We keep losing jobs to shops that weld brackets, frames and chassis parts with robots, and several customers have now asked us for one. I want a six-axis MIG/MAG welding robot that arrives as a complete station: arm, stand, wire feeder, wire spool and torch. Figure on 800 a year. It stands between positioners, so it should cover at least 300° around its base and reach 1.6 m from the base axis to the wrist, with the tool flange facing down and the seam anywhere from 500 to 1,000 mm above the floor. It has to carry 10 kg at the flange. The three big axes should do at least 150°/s, and it should come back to a point within ±0.1 mm. The torch cable is what breaks and snags on clamps today, so please solve that properly.

It runs from our existing cabinet with 200 V servo drives. The welding side is standard: 15 kg spools to ISO 544, 1.2 mm wire, 350 A at 60% duty, shielding gas. There's spatter, grinding dust and the odd splash, so IP54. If the power drops, the arm must stay where it is. Customers give us 800 by 800 mm of floor and usually have a 500 kg hoist, so keep the whole station under 450 kg with a full spool.

We're machine builders with our own sand foundry and machine shop. We can't grind gear teeth, so plan around that. Most of the assembly is done by two fitters with hand tools, and they need to get at every screw.

**Design reasoning**

The torch cable is the hardest demand, so I start there. A cable slung outside the forearm is simple, but it swings wide whenever the wrist turns, which is the snagging we want to end. I run it through the middle of J4, the forearm's roll axis, then through an open fork and down through the wrist. Every drive from J4 outward must therefore leave that path free.

## Reach and height

With the flange down, the contact tip hangs about 506 mm below the wrist centre: 110 to the flange, 6 of insulation, 100 of collision mount and 290 of neck and tip. A seam at 500 mm puts the wrist at 1,006 mm. The arm reaches farthest at shoulder height, so a 560 mm pedestal under a shoulder 495 mm above the robot's foot, 1,055 mm in all, suits the low seams.

The shoulder stands 170 mm ahead of the base axis, the lower arm is 700 mm long, and the wrist lies 920 mm forward of the elbow and 190 above it. Stretched out, that is 170 + 700 + 939 = 1,809 mm. For a seam at 1,000 mm the wrist is 451 mm above the shoulder, and 1,746 mm remains.

A parallel linkage would let the elbow motor sit low. J3's motor and reducer weigh about 13.7 kg, so at 0.7 m they cost J2 some 94 N m. But a parallelogram has dead points 180° apart, and I want 230° at the elbow so that the arm both stretches and folds. I accept the 94 N m and put a motor at each big joint.

## Carrying the arm

Estimated masses with their drives are 31 kg for the lower arm, 26 for the elbow, 14 for the forearm and 4 for the wrist. The feeder adds 6 and the payload 10. Their distances from J2, stretched level, are about 0.35, 0.75, 1.3, 1.64, 0.55 and 1.86 m, which makes 760 N m. J2's motor gives 8.6 N m; through 121:1 at 85% that is 880 N m. J3 sees about 240 N m against the 412 its reducer allows. Both use two-stage cycloidal reducers with their own main bearings, so each joint is a flange on a machined seat.

J1 needs a way up for the harness. A solid reducer would push the harness outside, where 334° of swing would wrap it round the base. I take a hollow cycloidal unit with the motor upright beside the centre. A 26-tooth pinion and an 80-tooth wheel bring the ratio to 113:1, for 420 N m rated and 1,200 peak. The stretched arm has roughly 120 kg m², so it reaches 169°/s in about 0.3 s, rotor inertia apart. The harness has 520 mm to twist in, or 320° per metre at the end of travel, which the cable maker has yet to confirm.

The J1 reducer's bearings also take the tilt. They allow 2,450 N m in regular work and 4,900 for a moment. I estimate 2,430 in the fastest working move and 3,300 if the drives hit their peaks. That is the tightest margin in the robot, and estimated masses don't prove it. The tilt must be summed again from weighed parts; above 2,450, J1 needs a larger reducer or J2 a gentler start. The base passes this tilt to its drum through a 19 mm web. At the floor the worst tilt is diagonal: 3,300 N m over 849 mm is 3.9 kN on one M20 anchor, to which the sideways push at J1, 0.7 m up, must still be added.

Base and turret are iron: cast iron below, ductile above. They sit low, and their weight costs J2 nothing. From the lower arm outward the links are A356 aluminium in T6, since iron would weigh 2.6 times as much where J2 has to lift it. The lower arm is a closed box with 10 mm walls, open only at two ducts for the harness.

## Driving a wrist with a hole in it

A motor on the J4 axis would block the cable. J4's 400 W motor lies beside it, and a 30:48 belt turns a hollow tube into a 50:1 strain-wave gear with a 46 mm bore. That gives 1.27 × 1.6 × 50 at about 70%, or 70 N m. A fixed acetal tube with a 39 mm bore keeps the cables off the spinning parts.

For J5 a 200 W motor lies in the root of the fork, with a belt in the left cheek and a flat 80:1 strain-wave gear. Losses apart, the motor could push 64 N m continuously through those ratios, but the reducer is good for 24, so the drive's current must be capped.

J6 is the awkward one. A motor on the wrist itself would be 104 mm long beside a 44 mm bore, and would swing into the cable or the workpiece. I leave it in the fork. Its belt in the right cheek turns a shaft on the J5 axis, then a 14:28 bevel pair and a 17:75 spur pair round the bore. The price is that J6's motor must also turn when J5 bends, which the controller has to allow for.

Gear play goes straight to the torch. An eccentric sleeve, rocked and locked by two set screws, sets the spur mesh, and shims set the bevels. With 0.02 mm of play in each mesh, the flange has about 3 minutes of arc, or 0.06 mm at a tip 68 mm off axis.

## Making it here

At 800 a year the links suit our sand foundry. Welded links would need many parts and would move before boring. Cores form the cable ways and reducer rooms, outer walls get 1.5° of draft or so, and most seats carry 2 to 3 mm of stock. The pedestal is plate: two bent channels of 7.94 mm between 19 mm plates, with an arch in each channel for a floor duct.

We can't grind teeth, so the J1 pair and the J6 ring gear are finish-hobbed from hardened and tempered 42CrMo4. Only the small J6 pinion is case-hardened; the eccentric sleeve takes up its growth. The bevel pair is bought, as are motors, reducers, bearings, seals, feeder and torch.

## Cables

350 A at 60% duty is 350 × √0.6 = 271 A of heating current, so the welding lead is 50 mm². It climbs outside the lower arm with gas and control to the feeder behind the elbow; a 1,550 mm loop gives it J1's travel. The spool rides on the turret, where its 15 kg doesn't load J2. Its dust cover starts 268 mm left of the robot's middle, clear of the turret, which ends at 206, and of the elbow, which ends at 174. With the elbow folded, though, the wrist comes within about 400 mm of the cover and the contact tip reaches 506, so the controller must keep the torch out of a zone round the spool, which isn't set up yet. The leads for J5 and J6 are a separate harness with plugs at the elbow, because J4 twists them and they can then be changed alone. A junction board in the base keeps the encoders' turn counts with a cell; the connector plate draws out to reach it.

## Putting it together

The pedestal is anchored first. Turret, J1 reducer and base are joined on the bench from below and set on it, then come the J1 and J2 drives, the lower arm, the finished elbow and the extension. The wrist is built inside the fork: a straight driver reaches the J5 screws through holes in the opposite ear. The fork goes on as a unit, then harnesses, feeder, covers, torch and spool. Slotted motor plates tension the belts. J1 to J5 each have a pair of 4 mm holes for a zero gauge; J6's gauge uses one hole and the tool flange's dowel.

## Against the brief

- **Torch cable:** with the torch down, the route stays within the forearm's outline from elbow to torch. Whether the cable bows out of the open fork at J5's ends of travel, and its life under the twist of J4 and J6, up to 400° in 1,096 mm, are to be tested.
- **Reach 1.6 m, seams at 500 to 1,000 mm:** met, 1,746 mm at the worst height.
- **300° around the base:** met, 334°. An overrun at full speed bends the stop screw, which is then replaced. Whether the screw can absorb the arm's ½ × 120 × 2.95² = 522 J has to be worked out.
- **10 kg:** met for holding, within limits; fast moves with it are to be tested. J5 reaches its 24 N m with the load's centre about 110 mm beyond the flange; J6 allows 76 mm off axis. The torch weighs only 1.6 kg.
- **150°/s:** met on J1, whose motor turns at 2,830 rpm for it, below its rated 3,000 or so (1,500 W / 4.8 N m). J2 and J3 are to be tested under load: their motors need 3,025 rpm, above their rated speeds of about 2,000 (1,800 W / 8.6 N m) and 3,000. At full stretch J2's also needs 7.4 N m there, so its torque curve comes first.
- **±0.1 mm:** to be tested. J6's play alone uses 0.06 mm of the band. J1's gear pair, with 0.12 mm at 80 mm radius before the 36.75:1, adds 0.07 at 1,746 mm, and the reducers' lost motion must still be summed.
- **200 V cabinet, spool, wire:** met by the parts chosen, but the cabinet's drive currents and encoder inputs must still be compared. The dust cover is 320 mm inside, because the commoner spool of ISO 544 is 300 mm across; a 290 mm cover would take only the 270 mm size.
- **350 A at 60% duty:** not shown yet. How hot 271 A makes the welding lead and torch cable in their closed sleeves must be worked out; the air-cooled torch is rated 350 A, and its duty is to be tested.
- **Holding without power:** every motor has a spring brake; holding at full stretch is to be tested, once J2's brake is known to be rated above 760 / 121 = 6.3 N m.
- **IP54:** to be tested. Gaskets, O-rings and lip seals close the rooms that need it.
- **800 mm floor space:** met, the foot is 700 mm square.
- **450 kg:** met on estimates. I book 355 kg with the arm at 170, but the links add up to 219, which makes 404. The first one gets weighed.
- **Access for fitters:** to be tested in a trial build; the order is planned so that a tool reaches each screw.

The weak spots are the J1 bearings' tilt margin, J2 holding 86% of its rated torque at full stretch, and the life of the twisting cables.

design.py (build123d, millimetres) builds the pieces and their assembly, and ends with product, the parts list, where each made piece names the folder of its shop programs. Its other words: bodies: what moves as one, the first standing still; joins: how the copies of a body hold; joints: a tree, each at 0 in the pose drawn; couples: gears, screws, belts and cables; cables: drawn only; order: each copy with the way it comes from, and how far; show: about six seconds of the product at work; stands: false if it is held, hung or bolted down; mounted: what a wall, door or bench holds; yearly: how many are made in a year; spec: the ratings, loads, sizes and flows of such a product; drives: what moves each axis; tools: tool points with their payload; unit: two parts of one bought reducer or screw; harnesses: wires and cables with their ends, holds and runs, cut to length. Part 1 of 5:

FILE: design.py
"""Six-axis hollow-wrist MIG/MAG welding robot on its pedestal, with feeder, spool and torch.

Every link is drawn about its own joint, with x forward, y to the robot's left and z up."""
import functools
import math
from bisect import bisect
from collections import namedtuple
from itertools import accumulate

from build123d import *


FRONT, REAR, LEFT, RIGHT, UP, DOWN = (Vector(v) for v in ((1, 0, 0), (-1, 0, 0), (0, 1, 0), (0, -1, 0), (0, 0, 1), (0, 0, -1)))
ORIGIN = Vector(0, 0, 0)

# ---- Axes
J2_FORWARD, J2_HEIGHT = 170, 495
ARM_LENGTH = 700
J4_OFFSET, FOREARM_LENGTH = 190, 920
FLANGE_DROP = 110

# ---- Shop sizes
DRAFT, STOCK, LEAD_IN = 1.5, 3, 0.5
EDGE_BREAK, BREAK_PAST, BRUSHED = 0.5, 0.3, 0.3  # cut edges that a hand meets: their chamfer, how far its tool runs out past them, and what the brush takes off long brackets
# Unless drawn, the mouths of holes and spot faces, and low steps in a cast skin, are deburred by hand before painting.
SLIP, EASY = 0.04, 0.1  # play of small and of large pilots
TIGHT = 0.01  # a ball bearing, ordered with clearance C3, is tight on its shaft only; its outer ring slides in an H7 bore
PITCH = {3: 0.5, 4: 0.7, 5: 0.8, 6: 1, 8: 1.25, 10: 1.5, 12: 1.75, 16: 2, 32: 1.5}
CLEAR = {3: 3.4, 4: 4.5, 5: 5.5, 6: 6.6, 8: 9, 10: 11, 12: 13.5, 16: 18}
HEAD = {3: 5.5, 4: 7, 5: 8.5, 6: 10, 8: 13, 10: 16, 12: 18, 16: 24}  # ISO 4762
KEY = {3: 2.5, 4: 3, 5: 4, 6: 5, 8: 6, 10: 8, 12: 10, 16: 14}
WASHER = {4: (9, 0.8), 5: (10, 1), 6: (12, 1.6), 8: (16, 1.6), 10: (20, 2), 16: (30, 3)}  # ISO 7089
CAP, WASHERED, GRUB, DOWEL, GROOVED = "ISO4762", "ISO10644", "ISO4026", "ISO2338", "ISO8740"
PLUG_PITCH, FINE_PITCH = 1, 1.5  # grease plugs DIN 908 M10 x 1; drain plug M16 and wrist sockets M20
KEYS = {3: (1.2, 1.4), 5: (2, 2.3), 6: (2.5, 2.8)}  # DIN 6885, by width: how far the key stands out, and the depth of the hub's keyway
ZERO_HOLE, ZERO_DEEP = 4, 5  # each axis has such a hole on both sides of its seam; at zero a gauge with two pins drops into them
THIN, THICK, HEAVY, GASKET = 3.04, 4.76, 7.94, 1  # stock sheet
GASKET_GAP, CLAMP_GAP, HEAVY_BEND = 0.85, 0.2, 10  # a gasket as squeezed; the air beside a ring that clamps a bearing
K_FACTOR = 0.43

# ---- Pedestal
PEDESTAL_HEIGHT, PLATE = 560, 19.05
FOOT_SIDE, ANCHOR_SQUARE = 700, 600
TOP_SIDE, COLUMN_SIDE, COLUMN_WALL, COLUMN_BEND = 480, 450, HEAVY, 12
ARCH_RADIUS, PEDESTAL_HOLE = 100, 200

# ---- Bought drives. A bolt ring is (circle, count, thread, first angle).
Bolts = namedtuple("Bolts", "circle count thread start", defaults=(0,))
Motor = namedtuple("Motor", "side length flange cap pilot pilot_high bolts shaft shaft_long key sockets plugs facing", defaults=(FRONT,))
BIG_PLUGS, MID_PLUGS, FLAT_PLUGS = ("M23 6", "M12 8"), ("M12 power", "M12 8"), ("Micro-Fit 2x3", "Micro-Fit 2x4")  # power and encoder; sealed where they stand in the open
BIG_BOLTS, MID_BOLTS, SMALL_BOLTS = Bolts(145, 4, 8, 45), Bolts(70, 4, 5, 45), Bolts(46, 4, 4, 45)
MOTOR_1500 = Motor(130, 150, 12, 32, 110, 5, BIG_BOLTS, 22, 40, 6, ((78, 0, -100), (58, 0, -135)), BIG_PLUGS)
MOTOR_2000 = Motor(130, 165, 12, 32, 110, 5, BIG_BOLTS, 22, 40, 6, ((78, 0, -115), (58, 0, -150)), BIG_PLUGS)
MOTOR_400 = Motor(60, 122, 7, 30, 50, 2.5, MID_BOLTS, 14, 25, 5, ((38, 0, -80), (38, 0, -106)), MID_PLUGS)
MOTOR_200 = Motor(60, 108, 7, 28, 50, 2.5, MID_BOLTS, 14, 25, 5, ((38, -13, -52), (38, -13, -72)), FLAT_PLUGS)
MOTOR_100 = Motor(40, 104, 5, 24, 30, 2.5, SMALL_BOLTS, 8, 25, 3, ((0, 6.5, -107), (0, -6.5, -107)), FLAT_PLUGS, DOWN)  # its sockets face the window in the left cheek
Cycloid = namedtuple("Cycloid", "flange flange_long body behind ahead carrier output case_bolts output_bolts")
RV_J1 = Cycloid(250, 24, 199, 14, 38, 170, 48, Bolts(233, 8, 10, -7.5), Bolts(140, 9, 12, -10))  # its bearings allow 2,450 N m of tilt
RV_J2 = Cycloid(189, 22, 160, 24, 41, 135, 47, Bolts(175, 16, 8, 11.25), Bolts(108, 16, 10))
RV_J3 = Cycloid(159, 21, 136, 22, 37, 118, 43, Bolts(148, 16, 6, 11.25), Bolts(94, 15, 8))
INPUT_SLEEVE, INPUT_LONG, INPUT_GAP, BONDED_SEAL = 35, 68, 5.5, (6.7, 11, 1)  # input gear of J2 and J3, and the seal under its screw
MOTOR_TO_CASE = 46  # motor seat to reducer seat at J2 and J3
BEARING_60, BEARING_50, BEARING_10, ROLLER_60 = (60, 78, 10), (50, 65, 7), (10, 22, 6), (60, 90, 13)
SEAL_10, SEAL_35, SEAL_45, SEAL_50, SEAL_52, SEAL_70 = (10, 19, 7), (35, 52, 7), (45, 52, 4), (50, 58, 4), (52, 68, 8), (70, 80, 7)  # lip seals
FACE_CORD, FACE_GLAND, HUB_RING, PILOT_RING, SLEEVE_RING, DRAIN_RING = 2.5, 2, 45, 105, 55, 10  # O-rings between faces: cord and room; bores of four O-rings

# ---- Base and J1
BASE_SIDE, BASE_FOOT, BASE_SQUARE = 385, 26, 320
BASE_RADIUS, BASE_TOP, BASE_WALL = 186, 167, 8
RELIEF_WIDE, RELIEF_HIGH = 150, 10
BOX_REAR, BOX_HALF, BOX_TOP = -295, 135, 152
WINDOW_HALF, WINDOW_LOW, WINDOW_HIGH = 110, 34, 128
DECK_UNDER, DECK = 86, 110
WEB_UNDER = DECK_UNDER + 1  # underside of the deck's web, which takes the robot's tilt from the reducer's seat to the drum
BULKHEAD, ENTRY_HOLE, ENTRY_SCREWS, ENTRY_HIGH = Vector(-150, 0, 60), 40, 64, 14  # this wall shuts the connector box off from the open drum
DRAIN_PORT, DRAIN = Vector(0, -53, DECK), Vector(0, 3 - BASE_RADIUS, 98)  # the old grease of J1 leaves under the reducer
J1_SEAT = DECK + RV_J1.output
J1_MODULE, J1_PINION, J1_WHEEL = 2, 26, 80
J1_CENTRES, J1_MOTOR_ANGLE = J1_MODULE * (J1_PINION + J1_WHEEL) / 2, 210
WHEEL_LOW, WHEEL_WIDE, J1_BEARING, J1_SEAL, J1_MOTOR_SEAT = 194, 16, 214, 233, 235
PINION_WELL, PINION_WELL_DEEP, HUB_CORE = 60, 55, 64  # the well under the motor's seat, and the turret's hub as cored
WHEEL_BOLTS, SLEEVE_BOLTS = Bolts(82, 6, 6), Bolts(72, 4, 4, 45)
STOP_RADIUS, STOP_LONG, STOP_THREAD = 150, 26, 16  # an overrun at full speed bends the stop screw, which is then renewed

# ---- Turret and J2
RING_RADIUS, RING_LOW, RING_TOP, TURRET_FLOOR, TURRET_WALL = 206, 170, 194, 215, 8
TURRET_ROWS = [(186, -192, 192, -192, 192, 2, 0), (250, -191, 196, -191, 191, 2, 0), (320, -190, 222, -189, 190, (2, 2.6), 0), (400, -189, 270, -187, 190, (1.9, 4), 0),
               (480, -188, 298, -185, 190, (1.8, 5), 0), (560, -188, 300, -185, 190, (1.8, 5), 0)]  # z, x from and to, y from and to, fullness, parting
SHOULDER_RADIUS, SHOULDER_LEFT, SHOULDER_RIGHT = 124, -12, -90
SHOULDER_WALL = 25  # the flat wall on which the shoulder's barrel stands
J2_MOTOR_SEAT = -22
J2_SEAT = J2_MOTOR_SEAT - MOTOR_TO_CASE
RIB_X, RIB_TOP = 102, 278
J2_REAR_STOP, J2_STOP_WIDE = [(44, 396, 12), (110, 396), (62, 485), (8, 485, 4), (8, 456, 12)], 24  # two lugs stop the arm 3 degrees past each end of its range
J2_FRONT_STOP = [(236, 376, 4), (332, 446, 12), (332, 472, 4), (280, 472, 4)]
SPOOL_PAD, SPOOL_LEAN = Vector(62, 200, 242), 15

# ---- Lower arm: height above J2, x from and to, y from and to, fullness, parting
ARM_PARTING, ARM_WALL = -138, 10
ARM_ROWS = [(r[0], r[1], r[2], r[3], r[4], (6, 3.4), ARM_PARTING) for r in (
    (0, -112, 108, -212, -96), (90, -122, 92, -220, -98), (170, -127, 72, -226, -113), (290, -126, 54, -226, -126),
    (420, -118, 46, -212, -124), (550, -106, 52, -184, -103), (630, -94, 64, -168, -88), (700, -82, 74, -160, -84))]
Hub = namedtuple("Hub", "height radius inner outer seat unit well cover")
LOW_HUB = Hub(0, 119, -92, -160, J2_SEAT, RV_J2, 132, 164)
J3_MOTOR_SEAT = -20
J3_SEAT = J3_MOTOR_SEAT - MOTOR_TO_CASE
TOP_HUB = Hub(ARM_LENGTH, 90, -80, -146, J3_SEAT, RV_J3, 114, 146)
HUB_WEB = 20

# ---- Elbow, J3 and J4
ELBOW_RADIUS, ELBOW_LEFT, ELBOW_RIGHT, ELBOW_WALL = 100, 38, -78, 6
NECK = [(46, -42, 32), (212, 136, 22), (212, 160, 22), (122, 160, 22)]  # outlines are circles (x, y, radius) that a band runs round
HORN, HORN_END = [(174, 166, 28), (130, 166, 28), (130, 130, 28), (156, 130, 28)], -205  # the harness comes in here
BELT_CASE = [(0, J4_OFFSET, 82), (146, J4_OFFSET - 26, 28), (146, J4_OFFSET + 26, 28)]
CASE_REAR, CASE_FLOOR, CASE_FRONT, CASE_END, CASE_RIM, LID_DEEP = 92, 120, 130, 170, 11, 20
J4_RADIUS, J4_COLLAR, J4_SEAT, J4_SPLIT, J4_OUTPUT = 64, 77, 222, 244, 266
J4_BODY, J4_RING, J4_BORE = 110, 144, 46
J4_CASE_BOLTS, J4_OUTPUT_BOLTS, J4_INPUT_BOLTS, J4_PULLEY_BOLTS = Bolts(97, 8, 5, 22.5), Bolts(131, 12, 5), Bolts(74, 6, 4), Bolts(53, 6, 3)
J4_INPUT_END, J4_INPUT_FLANGE, GUIDE_BOLTS = J4_SEAT - 10, 83, Bolts(58, 4, 4, 45)
GROMMET_AT, GROMMET_HOLE, NECK_LEFT, NECK_RIGHT = (144, 80), 56, 34, -52
GLANDS = [Vector(100, -172, z) for z in (126, 170)]
J3_STOP_TOP = 124  # the upper stop of J3 stands beside the feeder's bracket, and meets the buffer with its flat rear face

# ---- Forearm, about the wrist centre
FORK_ROOT, ROOT_RADIUS, ROOT_PILOT = -447, 72, 108
EXTENSION_REAR, EXTENSION_RADIUS, EXTENSION_BORE = J4_OUTPUT - FOREARM_LENGTH, 56, 49
ROOT_BOLTS = J4_OUTPUT_BOLTS._replace(thread=6)  # a driver reaches the screws of J4 through these holes
ROOT_DOWEL = Vector(FORK_ROOT, 0, ROOT_BOLTS.circle / 2 - 2)
CHEEK = [(0, 0, 54), (-261, -396, 504), (-392, 68, 40), (-402, 30, 30), (-261, -396, -396)]
CHEEK_IN, CHEEK_FLOOR, CHEEK_OUT, CHEEK_RIM = 59, 68, 80, 9.5
COVER_DEEP, COVER_WALL, COVER_RIM, COVER_LUG = 22, 4, 11.5, 9
BRIDGE_FRONT, BRIDGE_UNDER = -240, 25
BELT_PLANE, BELT_PITCH, BELT_WIDE, BELT_LINE = 89, 5, 9, 0.57  # HTD 5M
GROOVE_WIDE, GROOVE_DEEP, PULLEY_WIDE = 3.2, 2.2, 12
Belt = namedtuple("Belt", "teeth driven driver")
BELT_J4, BELT_J5, BELT_J6 = Belt(84, 48, 30), Belt(145, 30, 24), Belt(185, 48, 16)
J5_MOTOR_HIGH, J6_MOTOR_HIGH = 63, 74
J5_FLANGE, J5_BODY, J5_OUTPUT = 87, 70, 56
J5_CASE_BOLTS, J5_OUTPUT_BOLTS, PULLEY_BOLTS, PULLEY_PILOT = Bolts(78.5, 8, 4, 22.5), Bolts(46, 6, 5, 30), Bolts(19, 4, 3), 28

# ---- Wrist
EAR_RADIUS, LEFT_EAR, RIGHT_EAR, WRIST_BORE = 51, (32, 56), (-26, -67), 44
EAR_GAP, DRIVER_HOLE = 1.5, 5.5
WRIST_TOP, WRIST_RADIUS, WRIST_SPLIT, NOSE_RADIUS, NOSE_END = -38, 56, -76, 68, -102
J6_MODULE, J6_PINION, J6_WHEEL, BEVEL_PINION, BEVEL_WHEEL, BEVEL_FACE = 1, 17, 75, 14, 28, 5
J6_CENTRES = J6_MODULE * (J6_PINION + J6_WHEEL) / 2
CARTRIDGE, CARTRIDGE_TOP, GEAR_ROOF, ROLLER_TOP = 32, -19, -60, -78
# The pinion shaft of J6 lies off centre in its sleeve. Two set screws on a flat rock the sleeve until the spur pair has this play, and lock it; a shim behind each bevel gear does the same for that pair.
J6_PLAY, ECCENTRIC, SHIM = 0.02, 0.4, 0.5  # 3 minutes of arc at the flange, 0.06 mm at the contact tip
SLEEVE_FLAT, MESH_SCREWS_APART, MESH_SCREWS_HIGH = 12, 14, (CARTRIDGE_TOP + GEAR_ROOF) / 2
MESH_THREAD, MESH_SPOT_FACE = 12, 10
TRUNNION_PILOT, TRUNNION_BOLTS = 28, Bolts(39, 4, 4, 45)
NOSE_BOLTS, RING_GEAR_BOLTS, TOOL_BOLTS = Bolts(102, 6, 4), Bolts(53, 6, 3), Bolts(58, 6, 4)
NOSE_DOWELS, TOOL_DOWEL = Bolts(104, 2, 4, 30), Bolts(58, 1, 4, 30)
DOWEL_SLOT = 0.5  # the nose sits on one dowel; the other clocks it in a slot that leaves this much each way along the line between them
TOOL_FLANGE, TOOL_PILOT, TOOL_BORE, INSULATOR = 80, 48, 42, 6

# ---- Welding gear
MOUNT_LONG, NECK_D, NECK_STRAIGHT, NECK_BEND, NECK_ANGLE, NECK_TAIL, NOZZLE_LONG = 100, 19, 170, 70, 35, 24, 74
FEEDER_FRONT, FEEDER_LONG, FEEDER_RIGHT, FEEDER_LEFT, FEEDER_HIGH, SHELF = -60, 265, -56, 100, 160, 108
SPOOL_D, SPOOL_WIDE, SPOOL_BORE, SPOOL_BARREL = 300, 100, 52, 212  # ISO 544, S 300
DRUM_D, DRUM_DEEP, DRUM_WALL, DRUM_BOLTS = 324, 120, 2, Bolts(100, 3, 4)  # the spool's clear cover
SPOOL_STRIP, SPOOL_CRANK, GUARD_LONG = 125, 35, 190


# ======== Shapes ========
def section(x, y0, y1, z0, z1, n, mid, slope):
    """The outline across X at x: y0 to y1 wide at height mid, z0 to z1 high. n: 2 an ellipse, 3 full, 6 nearly square; (above, below) if they differ. Both halves lean in from mid by slope, the draft."""
    y, half, edges = (y0 + y1) / 2, (y1 - y0) / 2, []
    for high, power in zip((z1 - mid, z0 - mid), n if isinstance(n, tuple) else (n, n)):
        lean = min(slope * abs(high), 0.6 * half)
        turns = [k * math.pi / 400 for k in range(401)]
        rise = [abs(math.sin(t)) ** (2 / power) if 0 < k < 400 else 0 for k, t in enumerate(turns)]
        fine = [Vector(x, y + (half - lean * r) * math.copysign(abs(math.cos(t)) ** (2 / power), math.cos(t)), mid + high * r) for t, r in zip(turns, rise)]
        run = [0, *accumulate((b - a).length for a, b in zip(fine, fine[1:]))]
        spots = [(bisect(run, s := run[-1] * k / 12) - 1, s) for k in range(1, 12)]
        points = [fine[0], *(fine[i] + (fine[i + 1] - fine[i]) * ((s - run[i]) / (run[i + 1] - run[i])) for i, s in spots), fine[-1]]
        ways = [Vector(0, -lean, way * high).normalized() * (run[-1] / 12) for way in (1, -1)]
        edges.append(Edge.make_spline(points, ways, parameters=list(range(13)), scale=False))
    return Wire(edges)


def even(rows):
    """Rows at even steps, on curves that pass through the given ones and never overshoot them: a loft through uneven sections bulges."""
    flat = [(*r[:5], *(r[5] if isinstance(r[5], tuple) else (r[5], r[5])), r[6]) for r in rows]
    steps = [math.hypot(b[0] - a[0], max(abs(v - u) for u, v in zip(a[1:5], b[1:5]))) for a, b in zip(flat, flat[1:])]
    rates = [[(v - u) / h for u, v in zip(a, b)] for a, b, h in zip(flat, flat[1:], steps)]
    slopes = [rates[0], *([2 * p * q / (p + q) if p * q > 0 else 0 for p, q in zip(a, b)] for a, b in zip(rates, rates[1:])), rates[-1]]
    out, count = [], 14
    for i in range(count):
        s, k = i * sum(steps) / (count - 1), 0
        while k < len(steps) - 1 and s > steps[k]:
            s, k = s - steps[k], k + 1
        t, h = s / steps[k], steps[k]
        r = [(1 + 2 * t) * (1 - t) ** 2 * a + t * (1 - t) ** 2 * h * p + t * t * (3 - 2 * t) * b + t * t * (t - 1) * h * q for a, b, p, q in zip(flat[k], flat[k + 1], slopes[k], slopes[k + 1])]
        out.append((*r[:5], (r[5], r[6]), r[7]))
    return out


def body(rows, wall=0, at=Plane.XY):
    """A smooth solid along X through rows (x, y0, y1, z0, z1, n, mid); with wall, the room inside it."""
    slope = lambda k, i: (rows[min(k + 1, len(rows) - 1)][i] - rows[max(k - 1, 0)][i]) / (rows[min(k + 1, len(rows) - 1)][0] - rows[max(k - 1, 0)][0])
    inner = [(r[0], *(r[i] + wall * math.hypot(1, slope(k, i)) * (1 if i % 2 else -1) for i in range(1, 5)), *r[5:]) for k, r in enumerate(rows)]
    return Solid.make_loft([at * section(*r, math.tan(math.radians(DRAFT))) for r in even(inner)])


UPRIGHT = Plane((0, 0, 0), x_dir=UP, z_dir=LEFT)


def frame(at, way):
    return Plane(Vector(at), x_dir=LEFT if abs(way.X) > 0.9 else FRONT, z_dir=way)


def on(at, way, turn=0):
    """The place of a piece whose z points that way."""
    return frame(at, way).location * Rot(0, 0, turn)


def side_view(y):
    return frame((0, y, 0), RIGHT)


def end_view(x):
    return frame((x, 0, 0), FRONT)


def top_view(z):
    return frame((0, 0, z), UP)


def polar(radius, angle, z=0):
    return Vector(radius * math.cos(math.radians(angle)), radius * math.sin(math.radians(angle)), z)


def ring(bolts, at=ORIGIN, way=UP, turn=0):
    """The points of a bolt ring."""
    return [frame(at, way).from_local_coords(polar(bolts.circle / 2, bolts.start + turn + 360 * k / bolts.count)) for k in range(bolts.count)]


def square(side, z=0):
    return [Vector(x * side / 2, y * side / 2, z) for x, y in ((1, 1), (-1, 1), (-1, -1), (1, -1))]


def oblong(x0, x1, y0, y1, r):
    return [(x1 - r, y1 - r, r), (x0 + r, y1 - r, r), (x0 + r, y0 + r, r), (x1 - r, y0 + r, r)]


def wrap(circles, inset=0):
    """The outline of a band that runs anticlockwise round circles (x, y, radius); a negative radius is a hollow, 0 a corner."""
    rounds = [(Vector(x, y), r - inset) for x, y, r in circles]
    normals = [math.degrees(math.atan2((b - a).Y, (b - a).X) - math.acos((p - q) / (b - a).length)) for (a, p), (b, q) in zip(rounds, rounds[1:] + rounds[:1])]
    edges = []
    for k, ((a, p), (b, q)) in enumerate(zip(rounds, rounds[1:] + rounds[:1])):
        swing = (normals[k] - normals[k - 1]) % 360 - 360 * (p < 0)
        if p:
            edges.append(Edge.make_three_point_arc(*(a + polar(p, normals[k - 1] + swing * f) for f in (0, 0.5, 1))))
        edges.append(Edge.make_line(a + polar(p, normals[k]), b + polar(q, normals[k])))
    return Wire(edges)


def corners(points):
    """The circles of an anticlockwise polygon whose corners are (x, y) or (x, y, radius)."""
    circles = []
    for a, b, c in zip(points[-1:] + points[:-1], points, points[1:] + points[:1]):
        r, tip = (b[2] if len(b) > 2 else 0), Vector(b[:2])
        u, v = (Vector(a[:2]) - tip).normalized(), (Vector(c[:2]) - tip).normalized()
        centre = tip + (u + v) * (r / abs(u.cross(v).Z)) if r else tip
        circles.append((centre.X, centre.Y, math.copysign(r, v.cross(u).Z)))
    return circles


def slab(circles, plane, depth, inset=0, draft=0, edge=0):
    """An outline extruded from a plane, with draft and a rounded far edge."""
    with BuildPart() as block:
        foot = Face(wrap(circles, inset))
        if draft:
            loft([foot, Pos(0, 0, abs(depth)) * Face(wrap(circles, inset + abs(depth) * math.tan(math.radians(draft))))], ruled=True)
        else:
            extrude(foot, amount=abs(depth), dir=UP)
        if edge:
            fillet(block.faces().sort_by(Axis.Z)[-1].edges(), edge)
    return plane * (block.solid() if depth > 0 else block.solid().mirror(Plane.XY))


def parted(circles, plane, ahead, behind, inset=0, edge=0):
    """The same to both sides of a parting plane."""
    return slab(circles, plane, ahead, inset, DRAFT, edge) + slab(circles, plane, -behind, inset, DRAFT, edge)


def spun(points, at=ORIGIN, way=UP):
    """An anticlockwise section (radius, height, corner radius) revolved about an axis."""
    return on(at, way, 100) * Solid.revolve(Plane.XZ * Face(wrap(corners(points))), 360, Axis.Z)


def rod(at, way, d, long):
    return Solid.make_cylinder(d / 2, long, frame(at, way))


def boss(at, way, d, long, edge=2):
    """A drafted round pad, d across at its foot."""
    return spun([(0, 0), (d / 2, 0), (d / 2 - long * math.tan(math.radians(2)), long, edge), (0, long)], at, way)


def block(x0, x1, y0, y1, z0, z1):
    return Solid.make_box(x1 - x0, y1 - y0, z1 - z0, Plane((x0, y0, z0)))


# ======== Machined features: "way" points out of the metal, toward the tool ========
Bore = namedtuple("Bore", "at way d rise cored fit", defaults=(0, False))  # at: middle of its floor; cored: the hole that is there before
Pocket = namedtuple("Pocket", "circles plane way rise inset", defaults=(0,))  # plane: its floor
Drilled = namedtuple("Drilled", "points way d deep reamed", defaults=(False,))
Tapped = namedtuple("Tapped", "points way d deep through fine", defaults=(False, None))  # fine: the pitch, if it isn't the coarse one
Sunk = namedtuple("Sunk", "points way d rise")  # seats for screw heads; points: on their floors
Spigot = namedtuple("Spigot", "at way d rise outer")  # what stands when the face round it is milled down
Behind = namedtuple("Behind", "at way d wide outer")  # the back of a flange, faced with a disc cutter
Rim = namedtuple("Rim", "at way d mouth", defaults=(False,))  # the broken edge of a round face, or of a mouth in it
Border = namedtuple("Border", "circles plane way inset", defaults=(0,))  # the broken edge round a face of any outline


def zero_hole(centre, way, radius):
    return Drilled([Vector(centre) + way * radius], way, ZERO_HOLE, ZERO_DEEP, True)


def cutters(f):
    """The room that one feature takes."""
    if isinstance(f, Pocket):
        return [Solid.extrude(f.plane * Face(wrap(f.circles, f.inset)), f.way * f.rise)]
    low = EDGE_BREAK + BREAK_PAST
    if isinstance(f, Border):
        side = f.way.dot(f.plane.z_dir)
        foot = f.plane.offset(-side * low)
        return [slab(f.circles, foot, side * 2 * low, f.inset - 2) - slab(f.circles, foot, side * 3 * low, f.inset - BREAK_PAST, 45)]
    r = f.d / 2
    if isinstance(f, Rim):
        side = -1 if f.mouth else 1
        tip = r + side * BREAK_PAST
        return [spun([(tip, -low), (tip, low), (tip - side * 2 * low, low)][::side], f.at, f.way)]
    if isinstance(f, Bore):
        mouth = [(r, f.rise - LEAD_IN), (r + 2 * LEAD_IN, f.rise + LEAD_IN)] if f.fit else [(r, f.rise)]
        return [spun([(0, 0), (r, 0), *mouth, (0, mouth[-1][1])], f.at, f.way)]
    if isinstance(f, Spigot):
        return [spun([(r, 0), (f.outer / 2, 0), (f.outer / 2, f.rise + LEAD_IN), (r - 2 * LEAD_IN, f.rise + LEAD_IN), (r, f.rise - LEAD_IN)], f.at, f.way)]
    if isinstance(f, Behind):
        return [spun([(r, -f.wide), (f.outer / 2, -f.wide), (f.outer / 2, 0), (r, 0)], f.at, f.way)]
    if isinstance(f, Sunk):
        return [rod(p, f.way, f.d, f.rise) for p in f.points]
    if isinstance(f, Tapped) and not f.through:
        pitch = f.fine or PITCH[f.d]
        core, end = r - pitch / 2, -f.deep - 2 * pitch
        return [spun([(0, end - 0.36 * core), (core, end), (core, -f.deep), (r, -f.deep), (r, 1), (0, 1)], p, f.way) for p in f.points]
    end, tip = -f.deep - 0.5, 0.36 * r * (isinstance(f, Drilled) and not f.reamed)
    return [spun([(0, end - tip), (r, end), (r, 1), (0, 1)], p, f.way) for p in f.points]


def machine(features):
    """Takes faces, bores, pockets and holes off the piece that is being built."""
    if features:
        add([tool for f in features for tool in cutters(f)], mode=Mode.SUBTRACT)


def finished(casting, features, last=()):
    """A casting, given as its outer form and what the cores keep free, after machining."""
    outside, hollow = casting
    with BuildPart() as piece:
        add(outside, clean=False)
        add(hollow, mode=Mode.SUBTRACT, clean=False)
        machine(features)
        machine(last)
    return piece.part


Turned = namedtuple("Turned", "outside inside", defaults=((),))  # steps (diameter, length) or cones (diameter, diameter, length), from z = 0 upward
Groove = namedtuple("Groove", "d low wide")


def contour(steps, sign):
    """The (radius, z) line of a stepped outside (1) or bore (-1), with its edges chamfered."""
    line, z = [], 0
    sizes = [(s[0], s[-2]) for s in steps]
    for k, (*_, long) in enumerate(steps):
        for near, end, way in ((k - 1, z, 1), (k + 1, z + long, -1)):
            d = sizes[k][way < 0]
            drop = sign * (d - sizes[near][way > 0]) / 2 if 0 <= near < len(steps) else 1
            c = LEAD_IN if drop >= 1 and len(steps[k]) == 2 else 0
            line += [(d / 2 - sign * c, end), (d / 2, end + way * c)][::way] if c else [(d / 2, end)]
        z += long
    return line


def turned(shape, features=()):
    """A turned piece, with what is milled and drilled in it afterwards."""
    outside = contour(shape.outside, 1)
    inside = contour(shape.inside, -1) or [(0, 0), (0, outside[-1][1])]
    with BuildPart() as piece:
        with BuildSketch(Plane.XZ):
            Polygon(*outside, *inside[::-1], align=None)
        revolve(axis=Axis.Z)
        machine(features)
    return piece.part


Fold = namedtuple("Fold", "thick radius flats angles")  # a strip along x: the flat lengths, and the bends between them


def flat_starts(fold):
    """Where each flat begins in the blank."""
    allowances = [math.radians(abs(a)) * (fold.radius + K_FACTOR * fold.thick) for a in fold.angles]
    return [0, *accumulate(f + a for f, a in zip(fold.flats, allowances))]


def flat_places(fold):
    """Where the beginning of each flat lies after bending."""
    places = [Location()]
    for long, angle in zip(fold.flats, fold.angles):
        high = fold.thick + fold.radius if angle > 0 else -fold.radius
        places.append(places[-1] * Pos(long, 0, high) * Rot(0, -angle, 0) * Pos(0, 0, -high))
    return places


def cut_edges(strip, thick):
    """The square edges that the laser leaves on both sides of a folded strip."""
    faces = strip.faces()
    normals = lambda edge: [face.normal_at(edge @ 0.5) for face in faces if edge in face.edges()]
    return [edge for edge in strip.edges() if abs(edge.length - thick) > 0.01 and Vector.get_angle(*normals(edge)) > 80]


def folded(blank, fold, features=(), brushed=False):
    """A laser-cut blank after the press brake."""
    with BuildPart() as piece:
        for start, long, place, angle in zip(flat_starts(fold), fold.flats, flat_places(fold), (*fold.angles, 0)):
            for flat in (blank & Face(wrap(oblong(start, start + long, -999, 999, 0)))).faces():
                flat = Pos(-start, 0) * flat
                extrude(place * flat, amount=fold.thick, dir=Plane(place).z_dir)
                for edge in flat.edges().filter_by_position(Axis.X, long - 0.001, long + 0.001) if angle else ():
                    hinge = Axis((long, 0, fold.thick + fold.radius if angle > 0 else -fold.radius), (0, -angle, 0))
                    add(place * Solid.revolve(Face.extrude(edge, UP * fold.thick), abs(angle), hinge))
        if brushed:
            chamfer(cut_edges(piece.part, fold.thick), BRUSHED)
        machine(features)
    return piece.part


def plate(blank, thick, features=()):
    with BuildPart() as piece:
        extrude(blank, amount=thick, dir=UP)
        machine(features)
    return piece.part


def gear_outline(module, teeth, backlash):
    """Involute teeth of 20 degrees, the first on +x."""
    pitch = module * teeth / 2
    base, root, tip = pitch * math.cos(math.radians(20)), pitch - 1.25 * module, pitch + module
    roll = lambda r: math.tan(math.acos(min(base / r, 1))) - math.acos(min(base / r, 1))
    half = lambda r: math.degrees((math.pi * module / 2 - backlash) / (2 * pitch) + roll(pitch) - roll(r))
    low, edges = max(base, root), []
    for middle in (360 * k / teeth for k in range(teeth)):
        for hand in (-1, 1):
            edges.append(Edge.make_three_point_arc(*(polar(r, middle + hand * half(r)) for r in (low, (low + tip) / 2, tip))))
            if low > root:
                edges.append(Edge.make_line(*(polar(r, middle + hand * half(low)) for r in (root, low))))
        edges.append(Edge.make_line(polar(tip, middle - half(tip)), polar(tip, middle + half(tip))))
        edges.append(Edge.make_line(polar(root, middle + half(low)), polar(root, middle + 360 / teeth - half(low))))
    return Wire(edges)


# The gears of J1 and the ring gear of J6 are finish-hobbed last, from hardened and tempered bar, so no quench warps them; at peak torque their flanks carry 410 and 580 MPa of 750.
Teeth = namedtuple("Teeth", "module count low high backlash")


def geared(blank, teeth):
    """A turned blank after hobbing."""
    with BuildPart() as gear:
        add(blank)
        gaps = Face(Wire.make_circle(teeth.module * (teeth.count / 2 + 2)), [gear_outline(teeth.module, teeth.count, teeth.backlash)])
        extrude(Pos(0, 0, teeth.low) * gaps, amount=teeth.high - teeth.low, dir=UP, mode=Mode.SUBTRACT)
    return gear.part


# ======== Base ========
BOX_MIDDLE = (WINDOW_LOW + WINDOW_HIGH) / 2
PANEL_HOLES = [(y, z) for y in (-121, -40, 40, 121) for z in (-57, 57)]  # about the middle of the connector plate
BASE_EARTHS, ENTRY_HOLES = [Vector(-192, y, 116) for y in (14, -14)], [BULKHEAD + way * (ENTRY_SCREWS / 2) for way in (LEFT, RIGHT)]
BASE_DOWELS = [Vector(166, y, 0) for y in (-126, 126)]
EYE_HOLES = [Vector(x, y, BASE_FOOT) for x in (-126, 126) for y in (-168, 168)]  # for the lifting eyes, which come out once the robot stands


@functools.cache
def base_casting():
    inner = BASE_RADIUS - BASE_WALL
    with BuildPart() as outside:
        add(slab(oblong(-BASE_SIDE / 2, BASE_SIDE / 2, -BASE_SIDE / 2, BASE_SIDE / 2, 14), top_view(-STOCK), BASE_FOOT + STOCK, draft=2, edge=3))
        add(slab(oblong(BOX_REAR - 2 * STOCK, -100, -BOX_HALF - 3, BOX_HALF + 3, 12), top_view(-STOCK), BOX_TOP + STOCK, draft=DRAFT, edge=6))
        add(spun([(0, 20), (BASE_RADIUS + 3, 20), (BASE_RADIUS + 3, BASE_FOOT - 1), (BASE_RADIUS, BASE_FOOT + 4, 6), (BASE_RADIUS - 3, BASE_TOP, 2), (0, BASE_TOP)]))
        add(spun([(0, DECK + 7), (94, DECK + 7, 2), (98, DECK - 4, 5), (inner - 6, DECK - 4, 8), (inner - 3, BASE_TOP + 1), (0, BASE_TOP + 1)]), mode=Mode.SUBTRACT)
        add(slab(oblong(-inner, -STOP_RADIUS + 14, -15, 15, 5), top_view(DECK - 6), 56, draft=2, edge=2))  # stop lug of J1
        add(slab(oblong(-13, 13, -inner - 2, -90, 5), top_view(DECK - 8), 10, draft=2, edge=3))  # rib over the drain
        add(slab(oblong(inner - 2, BASE_SIDE / 2 - 1, -14, 14, 6), top_view(BASE_FOOT - 8), BASE_TOP - BASE_FOOT + 6, draft=1, edge=2))  # pad for the zero hole
    with BuildPart() as hollow:
        add(spun([(0, -40), (inner - 6, -40), (inner - 6, BASE_FOOT - 4), (inner, BASE_FOOT + 6, 6), (inner - 2, WEB_UNDER, 8), (92, WEB_UNDER, 5), (87, DECK_UNDER - STOCK), (40, DECK_UNDER - STOCK), (40, DECK + 40), (0, DECK + 40)]))
        add(block(-BASE_RADIUS, BULKHEAD.X + BASE_WALL, -BOX_HALF, BOX_HALF, RELIEF_HIGH, DECK), mode=Mode.SUBTRACT)
        add(slab(oblong(-BOX_HALF + 9, BOX_HALF - 9, 19, BOX_TOP - 8, 10), end_view(BOX_REAR + 14), BULKHEAD.X - BOX_REAR - 16) - spun([(0, WEB_UNDER), (BASE_RADIUS - 1, WEB_UNDER, 6), (BASE_RADIUS - 2, BASE_TOP), (0, BASE_TOP)]))
        add(slab(oblong(-WINDOW_HALF, WINDOW_HALF, WINDOW_LOW, WINDOW_HIGH, 10), end_view(BOX_REAR - 50), 70))
        add(slab(oblong(-RELIEF_WIDE / 2, RELIEF_WIDE / 2, -40, RELIEF_HIGH, 9), end_view(-250), 500))
        add(slab(oblong(-RELIEF_WIDE / 2, RELIEF_WIDE / 2, -40, RELIEF_HIGH, 9), side_view(250), 500))
        add(block(BOX_REAR - 50, -BASE_SIDE / 2 - 1, -BOX_HALF - 9, BOX_HALF + 9, -40, RELIEF_HIGH))
        add([boss(p + FRONT * 14, REAR, 22, 16) for p in BASE_EARTHS], mode=Mode.SUBTRACT)
    return outside.part, hollow.part


FOOT_FACE = Pocket(oblong(-225, 225, -225, 225, 30), top_view(0), DOWN, STOCK)
BASE_HOLES = [Drilled(square(BASE_SQUARE), DOWN, CLEAR[16], BASE_FOOT), Drilled(BASE_DOWELS, DOWN, 12, BASE_FOOT + 1, True), Tapped(EYE_HOLES, UP, 10, BASE_FOOT, True),
              Tapped(BASE_EARTHS, REAR, 4, 8), Tapped(ENTRY_HOLES, REAR, 5, BASE_WALL, True)]
BASE_ZEROS = [zero_hole(UP * (BASE_TOP - 12), FRONT, 189)]
BASE_CUTS = [
    Bore((0, 0, DECK_UNDER), DOWN, 182, STOCK, 76),
    Bore((0, 0, DECK + 4), UP, 198, STOCK, 76),
    Bore((0, 0, DECK), UP, RV_J1.carrier, 4, 76, True),
    Bore((0, 0, DECK_UNDER - 1), UP, 86, DECK - DECK_UNDER + 1, 76),
    Drilled(ring(RV_J1.output_bolts, (0, 0, DECK), DOWN), UP, CLEAR[RV_J1.output_bolts.thread], DECK - DECK_UNDER),
    Sunk([DRAIN_PORT + DOWN * FACE_GLAND], UP, DRAIN_RING + 2 * FACE_CORD, FACE_GLAND), Drilled([DRAIN_PORT], UP, 8, DECK - DRAIN.Z),
    Sunk([DRAIN], RIGHT, 23, STOCK), Tapped([DRAIN], RIGHT, 16, 15, fine=FINE_PITCH), Drilled([DRAIN], RIGHT, 13.5, DRAIN_PORT.Y - DRAIN.Y + 1),
    Sunk(square(BASE_SQUARE, BASE_FOOT - 2), UP, 32, STOCK),
    Pocket(oblong(-170, 170, -20, 185, 30), end_view(BOX_REAR), REAR, 2 * STOCK),
    Tapped([(BOX_REAR, y, BOX_MIDDLE + z) for y, z in PANEL_HOLES], REAR, 5, 9), Sunk(BASE_EARTHS, REAR, 23, STOCK),
    Sunk([BULKHEAD], REAR, 50, STOCK), Sunk(ENTRY_HOLES, REAR, 23, STOCK), Sunk([BULKHEAD + FRONT * (BASE_WALL + 1)], REAR, ENTRY_HOLE, BASE_WALL + 2),
]
BASE_EDGES = [Border(oblong(-BOX_HALF - 10, BOX_HALF + 10, RELIEF_HIGH, BOX_TOP + 5, 3), end_view(BOX_REAR), REAR)]  # the lower edge of the box's face; its other three run into cast rounds


def make_base():
    return finished(base_casting(), [FOOT_FACE, *BASE_CUTS, *BASE_HOLES, *BASE_ZEROS], BASE_EDGES)


# ======== Turret ========
J1_MOTOR = polar(J1_CENTRES, J1_MOTOR_ANGLE, J1_MOTOR_SEAT)
J2_AXIS = Vector(J2_FORWARD, 0, J2_HEIGHT)
SPOOL_PLANE = Plane(SPOOL_PAD, x_dir=UP.rotate(Axis.Y, -SPOOL_LEAN), z_dir=LEFT)
SPOOL_HOLES = [(u, v) for u in (-15, 15) for v in (-34, 34)]
RIB_HOLES = [Vector(RIB_X, y, RIB_TOP) for y in (-122, -146)]
ARCH_HOLES = [Vector(x, 130, J1_MOTOR_SEAT) for x in (-58, -82)]
J1_STOP = Vector(STOP_RADIUS, 0, RING_LOW - 4)
PLUG_PLANE = -42  # of the grease room behind the reducers of J2 and J3
J1_PLUG, J2_PLUG = polar(70, 45, J1_MOTOR_SEAT), J2_AXIS + Vector(0, PLUG_PLANE, SHOULDER_RADIUS - 3)
J2_ZERO, J3_ZERO = (FRONT.rotate(Axis.Y, -angle) for angle in (20, 140))  # where the zero holes point
SHOULDER_HOLES = ring(Bolts(206, 8, 6, 70), J2_AXIS + LEFT * SHOULDER_LEFT, RIGHT)[:2]  # for a guard over the motor


def motor_pad(half, r):
    return [(p.X, p.Y, r) for p in ring(Bolts(2 * math.sqrt(2) * (half - r), 4, 0, 45), J1_MOTOR, UP, J1_MOTOR_ANGLE)]


def reducer_room(unit, mouth):
    """The cored room for a cycloidal reducer: z = 0 on the motor's seat, the housing ends at mouth."""
    floor = MOTOR_TO_CASE - unit.behind - 4 + STOCK
    return [(0, -5), (17, -5), (17, floor), (unit.body / 2 - STOCK, floor, 3), (unit.body / 2 - STOCK, MOTOR_TO_CASE + STOCK), (unit.flange / 2 - 2, MOTOR_TO_CASE + STOCK, 3), (unit.flange / 2 - 2, mouth + 50), (0, mouth + 50)]


def reducer_cuts(unit, seat, mouth, radius):
    """The seats of a cycloidal reducer and of its motor, on the two sides of one wall."""
    at = lambda z: seat + RIGHT * z
    floor = MOTOR_TO_CASE - unit.behind - 4
    return [
        Bore(at(mouth), RIGHT, 2 * radius + 4, STOCK + 1, unit.flange - 10),
        Bore(at(MOTOR_TO_CASE), RIGHT, unit.flange + 2, mouth - MOTOR_TO_CASE, unit.body - 14),
        Rim(at(mouth), RIGHT, unit.flange + 2, True),
        Bore(at(floor), RIGHT, unit.body, MOTOR_TO_CASE - floor, 30, True),
        Bore(at(0), RIGHT, 40, floor, 30),
        Bore(at(floor - 9), RIGHT, SEAL_35[1], 9, 40, True),
        Tapped(ring(unit.case_bolts, at(MOTOR_TO_CASE), RIGHT), RIGHT, unit.case_bolts.thread, 16),
        Bore(at(0), LEFT, 170, STOCK + 3, 30),
        Bore(at(6), LEFT, MOTOR_1500.pilot, 6, 30, True),
        Tapped(ring(BIG_BOLTS, at(0), RIGHT), LEFT, 8, 12),
    ]


@functools.cache
def turret_casting():
    seat, wide = J2_AXIS + LEFT * J2_MOTOR_SEAT, SHOULDER_LEFT - SHOULDER_RIGHT + STOCK
    barrel = spun([(0, 0), (SHOULDER_RADIUS, 0, 9), (SHOULDER_RADIUS - 2, wide), (0, wide)], J2_AXIS + LEFT * SHOULDER_LEFT, RIGHT)
    pad = slab(oblong(-29, 29, -50, 50, 10), SPOOL_PLANE.offset(-56), 58, draft=2, edge=2)
    motor_seat = slab(motor_pad(67, 18), top_view(200), J1_MOTOR_SEAT + STOCK - 200, draft=2)
    with BuildPart() as outside:
        add(body(TURRET_ROWS, at=UPRIGHT))
        add(slab(corners([(-260, 218), (SHOULDER_RIGHT + 1, 226, 26), (SHOULDER_RIGHT + 1, 700), (-260, 700)]), end_view(-250), 600), mode=Mode.SUBTRACT)  # the lower arm swings here
        add(spun([(0, J1_SEAT - STOCK), (RING_RADIUS, J1_SEAT - STOCK), (RING_RADIUS, RING_TOP - 2, 7), (180, RING_TOP + 8), (0, RING_TOP + 8)]))
        add([barrel, pad, motor_seat])
        add(slab(corners(J2_FRONT_STOP), side_view(SHOULDER_RIGHT + 2 + J2_STOP_WIDE), J2_STOP_WIDE, draft=DRAFT))
        add(slab(oblong(RIB_X - 15, RIB_X + 15, 205, RIB_TOP + STOCK + 1, 6), side_view(-80), 78, draft=DRAFT, edge=3))
    with BuildPart() as above:
        add(body(TURRET_ROWS, TURRET_WALL, UPRIGHT))
        add([block(-250, 350, -250, 250, 100, TURRET_FLOOR), block(38, 350, -250, SHOULDER_RIGHT + 1 + SHOULDER_WALL, 100, 700)], mode=Mode.SUBTRACT)
        add(slab(corners([(-250, 516), (-10, 516, 12), (28, 432, 200), (150, 288, 90), (250, 284), (250, 700), (-250, 700)]), end_view(-250), 600))  # the rim sweeps down to the left
        add(slab(corners([(-250, 228), (-140, 232, 120), (-40, 282, 80), (44, 286, 24), (60, 500), (60, 690), (-250, 690)]), side_view(240), 480))
        add([barrel, block(J2_FORWARD + 75, 350, -100, SHOULDER_LEFT - 12, J2_HEIGHT - 108, J2_HEIGHT)], mode=Mode.SUBTRACT)
        add(spun([(0, 200), (134, 200), (130, 226, 8), (0, 226)]), mode=Mode.SUBTRACT)
        add(boss((0, 0, 200), UP, 104, J1_MOTOR_SEAT + STOCK - 200), mode=Mode.SUBTRACT)
        add([motor_seat, slab(corners(J2_REAR_STOP), side_view(SHOULDER_RIGHT + 2 + J2_STOP_WIDE), J2_STOP_WIDE)], mode=Mode.SUBTRACT)
        add([boss(p + DOWN * 30, UP, 22, 32) for p in (*ARCH_HOLES, J1_PLUG)], mode=Mode.SUBTRACT)
        add(boss(J1_MOTOR + UP * 2 * STOCK, DOWN, PINION_WELL - 2 * STOCK, PINION_WELL_DEEP + STOCK, 6))  # the pinion's well is cored, so that pad and ring meet in no heavy lump
        add(spun([(0, STOCK), (86, STOCK, 3), (88, 20), (0, 20)], seat, LEFT))
        add(spun(reducer_room(RV_J2, J2_MOTOR_SEAT - SHOULDER_RIGHT), seat, RIGHT))
    with BuildPart() as below:
        add(spun([(0, 100), (250, 100), (250, RING_LOW), (190, RING_LOW), (180, 205, 8), (130, 205, 6), (127, J1_SEAT - STOCK + 0.5), (96.5, J1_SEAT - STOCK + 0.5), (94, J1_BEARING - STOCK, 3), (HUB_CORE / 2, J1_BEARING - STOCK), (HUB_CORE / 2, 250), (0, 250)]))
        add([boss(J1_MOTOR + DOWN * 25, DOWN, 78, 40, 6) - rod((0, 0, 100), UP, 198, 200), slab([(STOP_RADIUS - 30, 0, 24), (STOP_RADIUS, 0, 19)], top_view(J1_STOP.Z + 42), -44, draft=2, edge=2)], mode=Mode.SUBTRACT)
    return outside.part, above.part + below.part


TURRET_CUTS = [
    Bore((0, 0, J1_SEAT), DOWN, 260, STOCK, 187),
    Bore((0, 0, J1_SEAT + 16), DOWN, RV_J1.body, 16, 185, True),
    Bore((0, 0, J1_BEARING), DOWN, 194, J1_BEARING - J1_SEAT - 16, 60),
    Bore((0, 0, J1_BEARING + BEARING_60[2]), DOWN, BEARING_60[1], BEARING_60[2], 60, True),
    Bore((0, 0, J1_SEAL), DOWN, SEAL_52[1], J1_SEAL - J1_BEARING - BEARING_60[2], 60, True),
    Tapped(ring(RV_J1.case_bolts, (0, 0, J1_SEAT), DOWN), DOWN, 10, 19),
    Sunk([J1_STOP], DOWN, 36, STOCK), Tapped([J1_STOP], DOWN, STOP_THREAD, 28),
    Pocket(motor_pad(70, 20), top_view(J1_MOTOR_SEAT), UP, 16),
    Bore(J1_MOTOR + DOWN * (MOTOR_1500.pilot_high + FACE_GLAND), UP, MOTOR_1500.pilot, MOTOR_1500.pilot_high + FACE_GLAND, 0, True),
    Bore(J1_MOTOR + DOWN * PINION_WELL_DEEP, UP, PINION_WELL, PINION_WELL_DEEP - 6),
    Tapped(ring(BIG_BOLTS, J1_MOTOR, UP, J1_MOTOR_ANGLE), UP, 8, 12),
    Sunk([*ARCH_HOLES, J1_PLUG], UP, 23, STOCK), Tapped(ARCH_HOLES, UP, 6, 13), Tapped([J1_PLUG], UP, 10, J1_MOTOR_SEAT - J1_BEARING, True, PLUG_PITCH),
    Pocket(oblong(RIB_X - 26, RIB_X + 26, -170, -108, 9), top_view(RIB_TOP), UP, STOCK + 1), Tapped(RIB_HOLES, UP, 6, 13),
    Sunk([J2_PLUG], UP, 18, 4), Tapped([J2_PLUG], UP, 10, 12, fine=PLUG_PITCH), Drilled([J2_PLUG], UP, 6, 44),
    *reducer_cuts(RV_J2, J2_AXIS + LEFT * J2_MOTOR_SEAT, J2_MOTOR_SEAT - SHOULDER_RIGHT, SHOULDER_RADIUS),
    Pocket(oblong(-31, 31, -52, 52, 10), SPOOL_PLANE, LEFT, STOCK), Tapped([SPOOL_PLANE.from_local_coords(p) for p in SPOOL_HOLES], LEFT, 8, 14),
    Rim(UP * RING_LOW, DOWN, 2 * RING_RADIUS), Rim(J2_AXIS + LEFT * SHOULDER_RIGHT, RIGHT, 2 * SHOULDER_RADIUS - 4),
]
TURRET_HOLES = [zero_hole(UP * (RING_LOW + 9), FRONT, RING_RADIUS), zero_hole(J2_AXIS + LEFT * (SHOULDER_RIGHT + 10), J2_ZERO, SHOULDER_RADIUS - 1.5), Tapped(SHOULDER_HOLES, LEFT, 6, 12)]


def make_turret():
    return finished(turret_casting(), TURRET_CUTS + TURRET_HOLES)


# ======== Lower arm ========
ARM_CLIPS = [Vector(-8, -162, 186), Vector(-6, -146, 548)]  # seats of the harness clips, in the two mouths
WELD_CLIPS = [Vector(-22, -231, 276), Vector(-33, -229, 340)]  # seats of the welding cable's clips
ARM_EARTH = Vector(-56, -162, 186)
Mouth = namedtuple("Mouth", "section sill way")  # the box of the arm is closed but for these two ducts; the sill is the height at which a duct's floor ends
ARM_MOUTHS = [Mouth(oblong(-74, 12, -202, -160, 12), 222, 1), Mouth(oblong(-62, 12, -176, -144, 12), 512, -1)]  # the harness goes in below and comes out above
ARM_LUGS = [Vector(0, -92, 150), Vector(0, -80, ARM_LENGTH - 122)]  # seats of the buffers

@functools.cache
def arm_casting():
    scoops = [corners([(-260, -150), (LOW_HUB.outer + 1, -150), (LOW_HUB.outer + 1, 160, 110), (-260, 290)]),
              corners([(-260, 420), (TOP_HUB.outer + 1, 570, 110), (TOP_HUB.outer + 1, 850), (-260, 850)])]
    with BuildPart() as outside:
        add(body(ARM_ROWS, at=UPRIGHT))
        add([slab(s, end_view(-200), 400) for s in scoops], mode=Mode.SUBTRACT)
        for hub in (LOW_HUB, TOP_HUB):
            near, far = hub.inner + STOCK - ARM_PARTING, hub.outer - STOCK - ARM_PARTING
            add(spun([(0, far), (hub.radius - 1, far, 10), (hub.radius, 0), (hub.radius - 2, near), (0, near)], (0, ARM_PARTING, hub.height), LEFT))
        add([boss(p + LEFT * 12, RIGHT, 26, 14) for p in WELD_CLIPS])
        add([boss((p.X, -124, p.Z), LEFT, 36, p.Y + 126) for p in ARM_LUGS])
        add([slab([(0, p.Z, 12), (0, (p.Z + hub.height) / 2, 26)], side_view(-124), -121 - p.Y, draft=3, edge=3) for p, hub in zip(ARM_LUGS, (LOW_HUB, TOP_HUB))])  # webs from the hubs to the buffers
        add(parted([(J3_ZERO.X * r, ARM_LENGTH + J3_ZERO.Z * r, 9) for r in (TOP_HUB.radius - 6, TOP_HUB.radius)], side_view(ARM_PARTING), 5, TOP_HUB.inner - 2 - ARM_PARTING, edge=2))  # pad for the zero hole
    with BuildPart() as hollow:
        add(body(ARM_ROWS, ARM_WALL, UPRIGHT))
        add(slab(corners([(-40, 70, 50), (150, 260), (150, 470), (-32, 650, 44), (-230, 470), (-230, 260)]), side_view(0), 300), mode=Mode.INTERSECT)
        add([slab(s, end_view(-200), 400, -ARM_WALL) for s in scoops], mode=Mode.SUBTRACT)
        add([slab(m.section, top_view(m.sill), -m.way * 90, -8) for m in ARM_MOUTHS], mode=Mode.SUBTRACT)
        add([slab(m.section, top_view(m.sill + m.way * 20), -m.way * 100) for m in ARM_MOUTHS])
        add([rod((0, 0, hub.height), RIGHT, 2 * hub.radius + 6, 300) for hub in (LOW_HUB, TOP_HUB)], mode=Mode.SUBTRACT)
        add([boss((p.X, -100, p.Z), RIGHT, 24, -98 - p.Y) for p in (*ARM_CLIPS, ARM_EARTH)], mode=Mode.SUBTRACT)
    return outside.part, hollow.part


def cover_bolts(hub):
    return Bolts((hub.well + hub.cover) / 2, 4, 4, 45)


def hub_cuts(hub):
    at = lambda y: Vector(0, y, hub.height)
    face = hub.seat - hub.unit.output
    return [
        Bore(at(hub.inner), LEFT, 2 * hub.radius + 2, STOCK),
        *[Pocket(oblong(*sorted((side * (hub.radius - 3), side * (hub.radius + 24))), hub.height - 32, hub.height + 32, 9), side_view(hub.inner - 8), LEFT, 8 + STOCK)
          for side in (-1, 1)],  # flats for the vises
        Bore(at(face + 4), LEFT, hub.unit.flange + 5, hub.inner - face - 4),
        Bore(at(face), LEFT, hub.unit.carrier, 4, 0, True),
        Bore(at(face - FACE_GLAND), LEFT, HUB_RING + 2 * FACE_CORD, FACE_GLAND),  # this O-ring keeps the grease from the screws
        Drilled(ring(hub.unit.output_bolts, at(face), RIGHT), LEFT, CLEAR[hub.unit.output_bolts.thread], HUB_WEB),
        Bore(at(hub.outer), RIGHT, hub.cover + 2, STOCK),
        Bore(at(face - HUB_WEB), RIGHT, hub.well, face - HUB_WEB - hub.outer),
        Tapped([at(face - HUB_WEB)], RIGHT, 10, HUB_WEB - FACE_GLAND, True, PLUG_PITCH),  # the old grease leaves here
        Tapped(ring(cover_bolts(hub), at(hub.outer), RIGHT), RIGHT, 4, 9),
        Rim(at(hub.inner), LEFT, 2 * hub.radius - 4), Rim(at(hub.inner), LEFT, hub.unit.flange + 5, True), Rim(at(hub.outer - STOCK), RIGHT, hub.cover + 2, True),
    ]


ARM_CUTS = [
    *hub_cuts(LOW_HUB), *hub_cuts(TOP_HUB),
    Sunk(ARM_LUGS, LEFT, 36, STOCK), Tapped(ARM_LUGS, LEFT, 16, 32, True),
    Sunk(ARM_CLIPS, RIGHT, 22, STOCK), Sunk(WELD_CLIPS, RIGHT, 28, STOCK), Tapped(ARM_CLIPS + WELD_CLIPS, RIGHT, 6, 10),
    Sunk([ARM_EARTH], RIGHT, 22, STOCK), Tapped([ARM_EARTH], RIGHT, 4, 9),
]
ARM_ZEROS = [zero_hole(LEFT * (LOW_HUB.inner - 10), J2_ZERO, LOW_HUB.radius - 1.5), zero_hole((0, TOP_HUB.inner - 10, ARM_LENGTH), J3_ZERO, ELBOW_RADIUS - 2)]


def make_lower_arm():
    return finished(arm_casting(), ARM_CUTS + ARM_ZEROS)


# ======== Belts ========
def pitch_radius(teeth):
    return teeth * BELT_PITCH / (2 * math.pi)


def centres(belt):
    """The distance between the pulleys that takes up a belt."""
    spare = (belt.teeth - (belt.driven + belt.driver) / 2) * BELT_PITCH / 4
    return spare + math.sqrt(spare ** 2 - pitch_radius(belt.driven - belt.driver) ** 2 / 2)


# ======== Elbow ========
J4_AXIS = Vector(0, 0, J4_OFFSET)
J4_MOTOR = Vector(CASE_FLOOR, centres(BELT_J4), J4_OFFSET)
MOTOR_SLOTS = [(u, v) for u in (-51, 40) for v in (-22, 22)]  # in the plate of a 60 mm motor
LID_HOLES = [J4_AXIS + Vector(0, y, z) for y, z in ((-76.5, 0), (-30, 70.4), (-30, -70.4), (62, 66), (62, -66), (162, 42), (162, -42))]
SHELF_HOLES = [Vector(x, y, SHELF) for x in (-22, 6) for y in (-44, -6)]
CLIP_RELIEF = Vector(-26, -20, SHELF)  # the tip of the wrist leads' clip screw has room here
J3_PLUG = Vector(0, PLUG_PLANE, 3 - ELBOW_RADIUS)
HORN_HOLES = [Vector(198, -150, 166), Vector(181, -150, 130)]  # for the user's brackets


def along_j4(x):
    return J4_AXIS + FRONT * x


@functools.cache
def elbow_casting():
    with BuildPart() as outside:
        add(spun([(0, ELBOW_RIGHT - STOCK), (ELBOW_RADIUS - 2.5, ELBOW_RIGHT - STOCK), (ELBOW_RADIUS, 0), (ELBOW_RADIUS - 2, ELBOW_LEFT, 5), (0, ELBOW_LEFT)], way=LEFT))
        add(parted(NECK, side_view(0), -NECK_RIGHT, NECK_LEFT, edge=18))
        add(spun([(0, CASE_FLOOR), (J4_RADIUS + 10, CASE_FLOOR), (J4_RADIUS + 10, CASE_FRONT + 2), (J4_RADIUS, CASE_FRONT + 14, 12), (J4_RADIUS, J4_SEAT - 22, 20), (J4_COLLAR, J4_SEAT - 4, 8), (J4_COLLAR, J4_SPLIT + STOCK), (0, J4_SPLIT + STOCK)], J4_AXIS, FRONT))
        add(slab(BELT_CASE, end_view(CASE_REAR - STOCK), 48, edge=5) & slab(corners([(50, -100), (CASE_FRONT + 2, -100), (CASE_FRONT + 4.5, 0), (CASE_FRONT + 1, CASE_END), (50, CASE_END)]), top_view(0), 300))
        add(slab(HORN, side_view(-12), -12 - HORN_END, -3, DRAFT, 20))
        add(parted(corners([(-38, 70, 6), (20, 70, 6), (20, SHELF + STOCK, 6), (-20, J3_STOP_TOP, 6), (-38, J3_STOP_TOP, 6)]), side_view(0), 74, 10, edge=2))  # seat of the feeder's bracket, and upper stop of J3
        add(slab(oblong(80, 128, 4, 28, 8), side_view(-10), 64, draft=DRAFT, edge=3))  # lower stop of J3
        add(parted([(p.X, p.Y, 4) for p in ring(Bolts(24, 4, 0, 20), polar(ELBOW_RADIUS + 3, 245))], side_view(0), 52, 10, edge=2))  # lug under the barrel
        add(boss((GROMMET_AT[0], 0, GROMMET_AT[1]), LEFT, 78, NECK_LEFT + 3))
        add(slab(oblong(GLANDS[0].X - 5, GLANDS[0].X + 24, GLANDS[0].Z - 25, GLANDS[1].Z + 25, 9), side_view(-12), 185, -1, DRAFT, 4))
    with BuildPart() as hollow:
        add(parted(NECK, side_view(0), -NECK_RIGHT - ELBOW_WALL, NECK_LEFT - ELBOW_WALL, ELBOW_WALL, 10))
        add(slab(HORN, side_view(-20), -20 - HORN_END - ELBOW_WALL, ELBOW_WALL - 2, DRAFT, 13))
        add([rod(LEFT * 60, RIGHT, 2 * ELBOW_RADIUS - 8, 160), rod(J4_AXIS, FRONT, 2 * J4_RADIUS - 4, 300), slab(BELT_CASE, end_view(0), CASE_FRONT, 2), slab(BELT_CASE, end_view(0), CASE_REAR + ELBOW_WALL, -ELBOW_WALL - 1)], mode=Mode.SUBTRACT)
        add([boss(p + FRONT * 2, REAR, 16, 17) for p in HORN_HOLES], mode=Mode.SUBTRACT)
        add(rod((GROMMET_AT[0], 0, GROMMET_AT[1]), LEFT, GROMMET_HOLE - 2 * STOCK, 90))
        add(spun([(0, STOCK), (87, STOCK, 3), (90, 120), (0, 120)], LEFT * J3_MOTOR_SEAT, LEFT))
        add(spun(reducer_room(RV_J3, J3_MOTOR_SEAT - ELBOW_RIGHT), LEFT * J3_MOTOR_SEAT, RIGHT))
        add(spun([(0, CASE_REAR), (33, CASE_REAR), (33, CASE_FRONT + 6), (54, CASE_FRONT + 8, 6), (54, J4_SEAT - 22, 6), (39, J4_SEAT - 18), (39, J4_SEAT + STOCK), (52, J4_SEAT + STOCK), (52, J4_SPLIT + 50), (0, J4_SPLIT + 50)], J4_AXIS, FRONT))
        add(slab(BELT_CASE, end_view(CASE_REAR - 10), CASE_FLOOR - CASE_REAR + 8, CASE_RIM, edge=3))
    return outside.part, hollow.part


LID_SEAT, LID_THREADS = Pocket(BELT_CASE, end_view(CASE_REAR), REAR, LID_DEEP, -1), Tapped([p + FRONT * CASE_REAR for p in LID_HOLES], REAR, 4, 10)
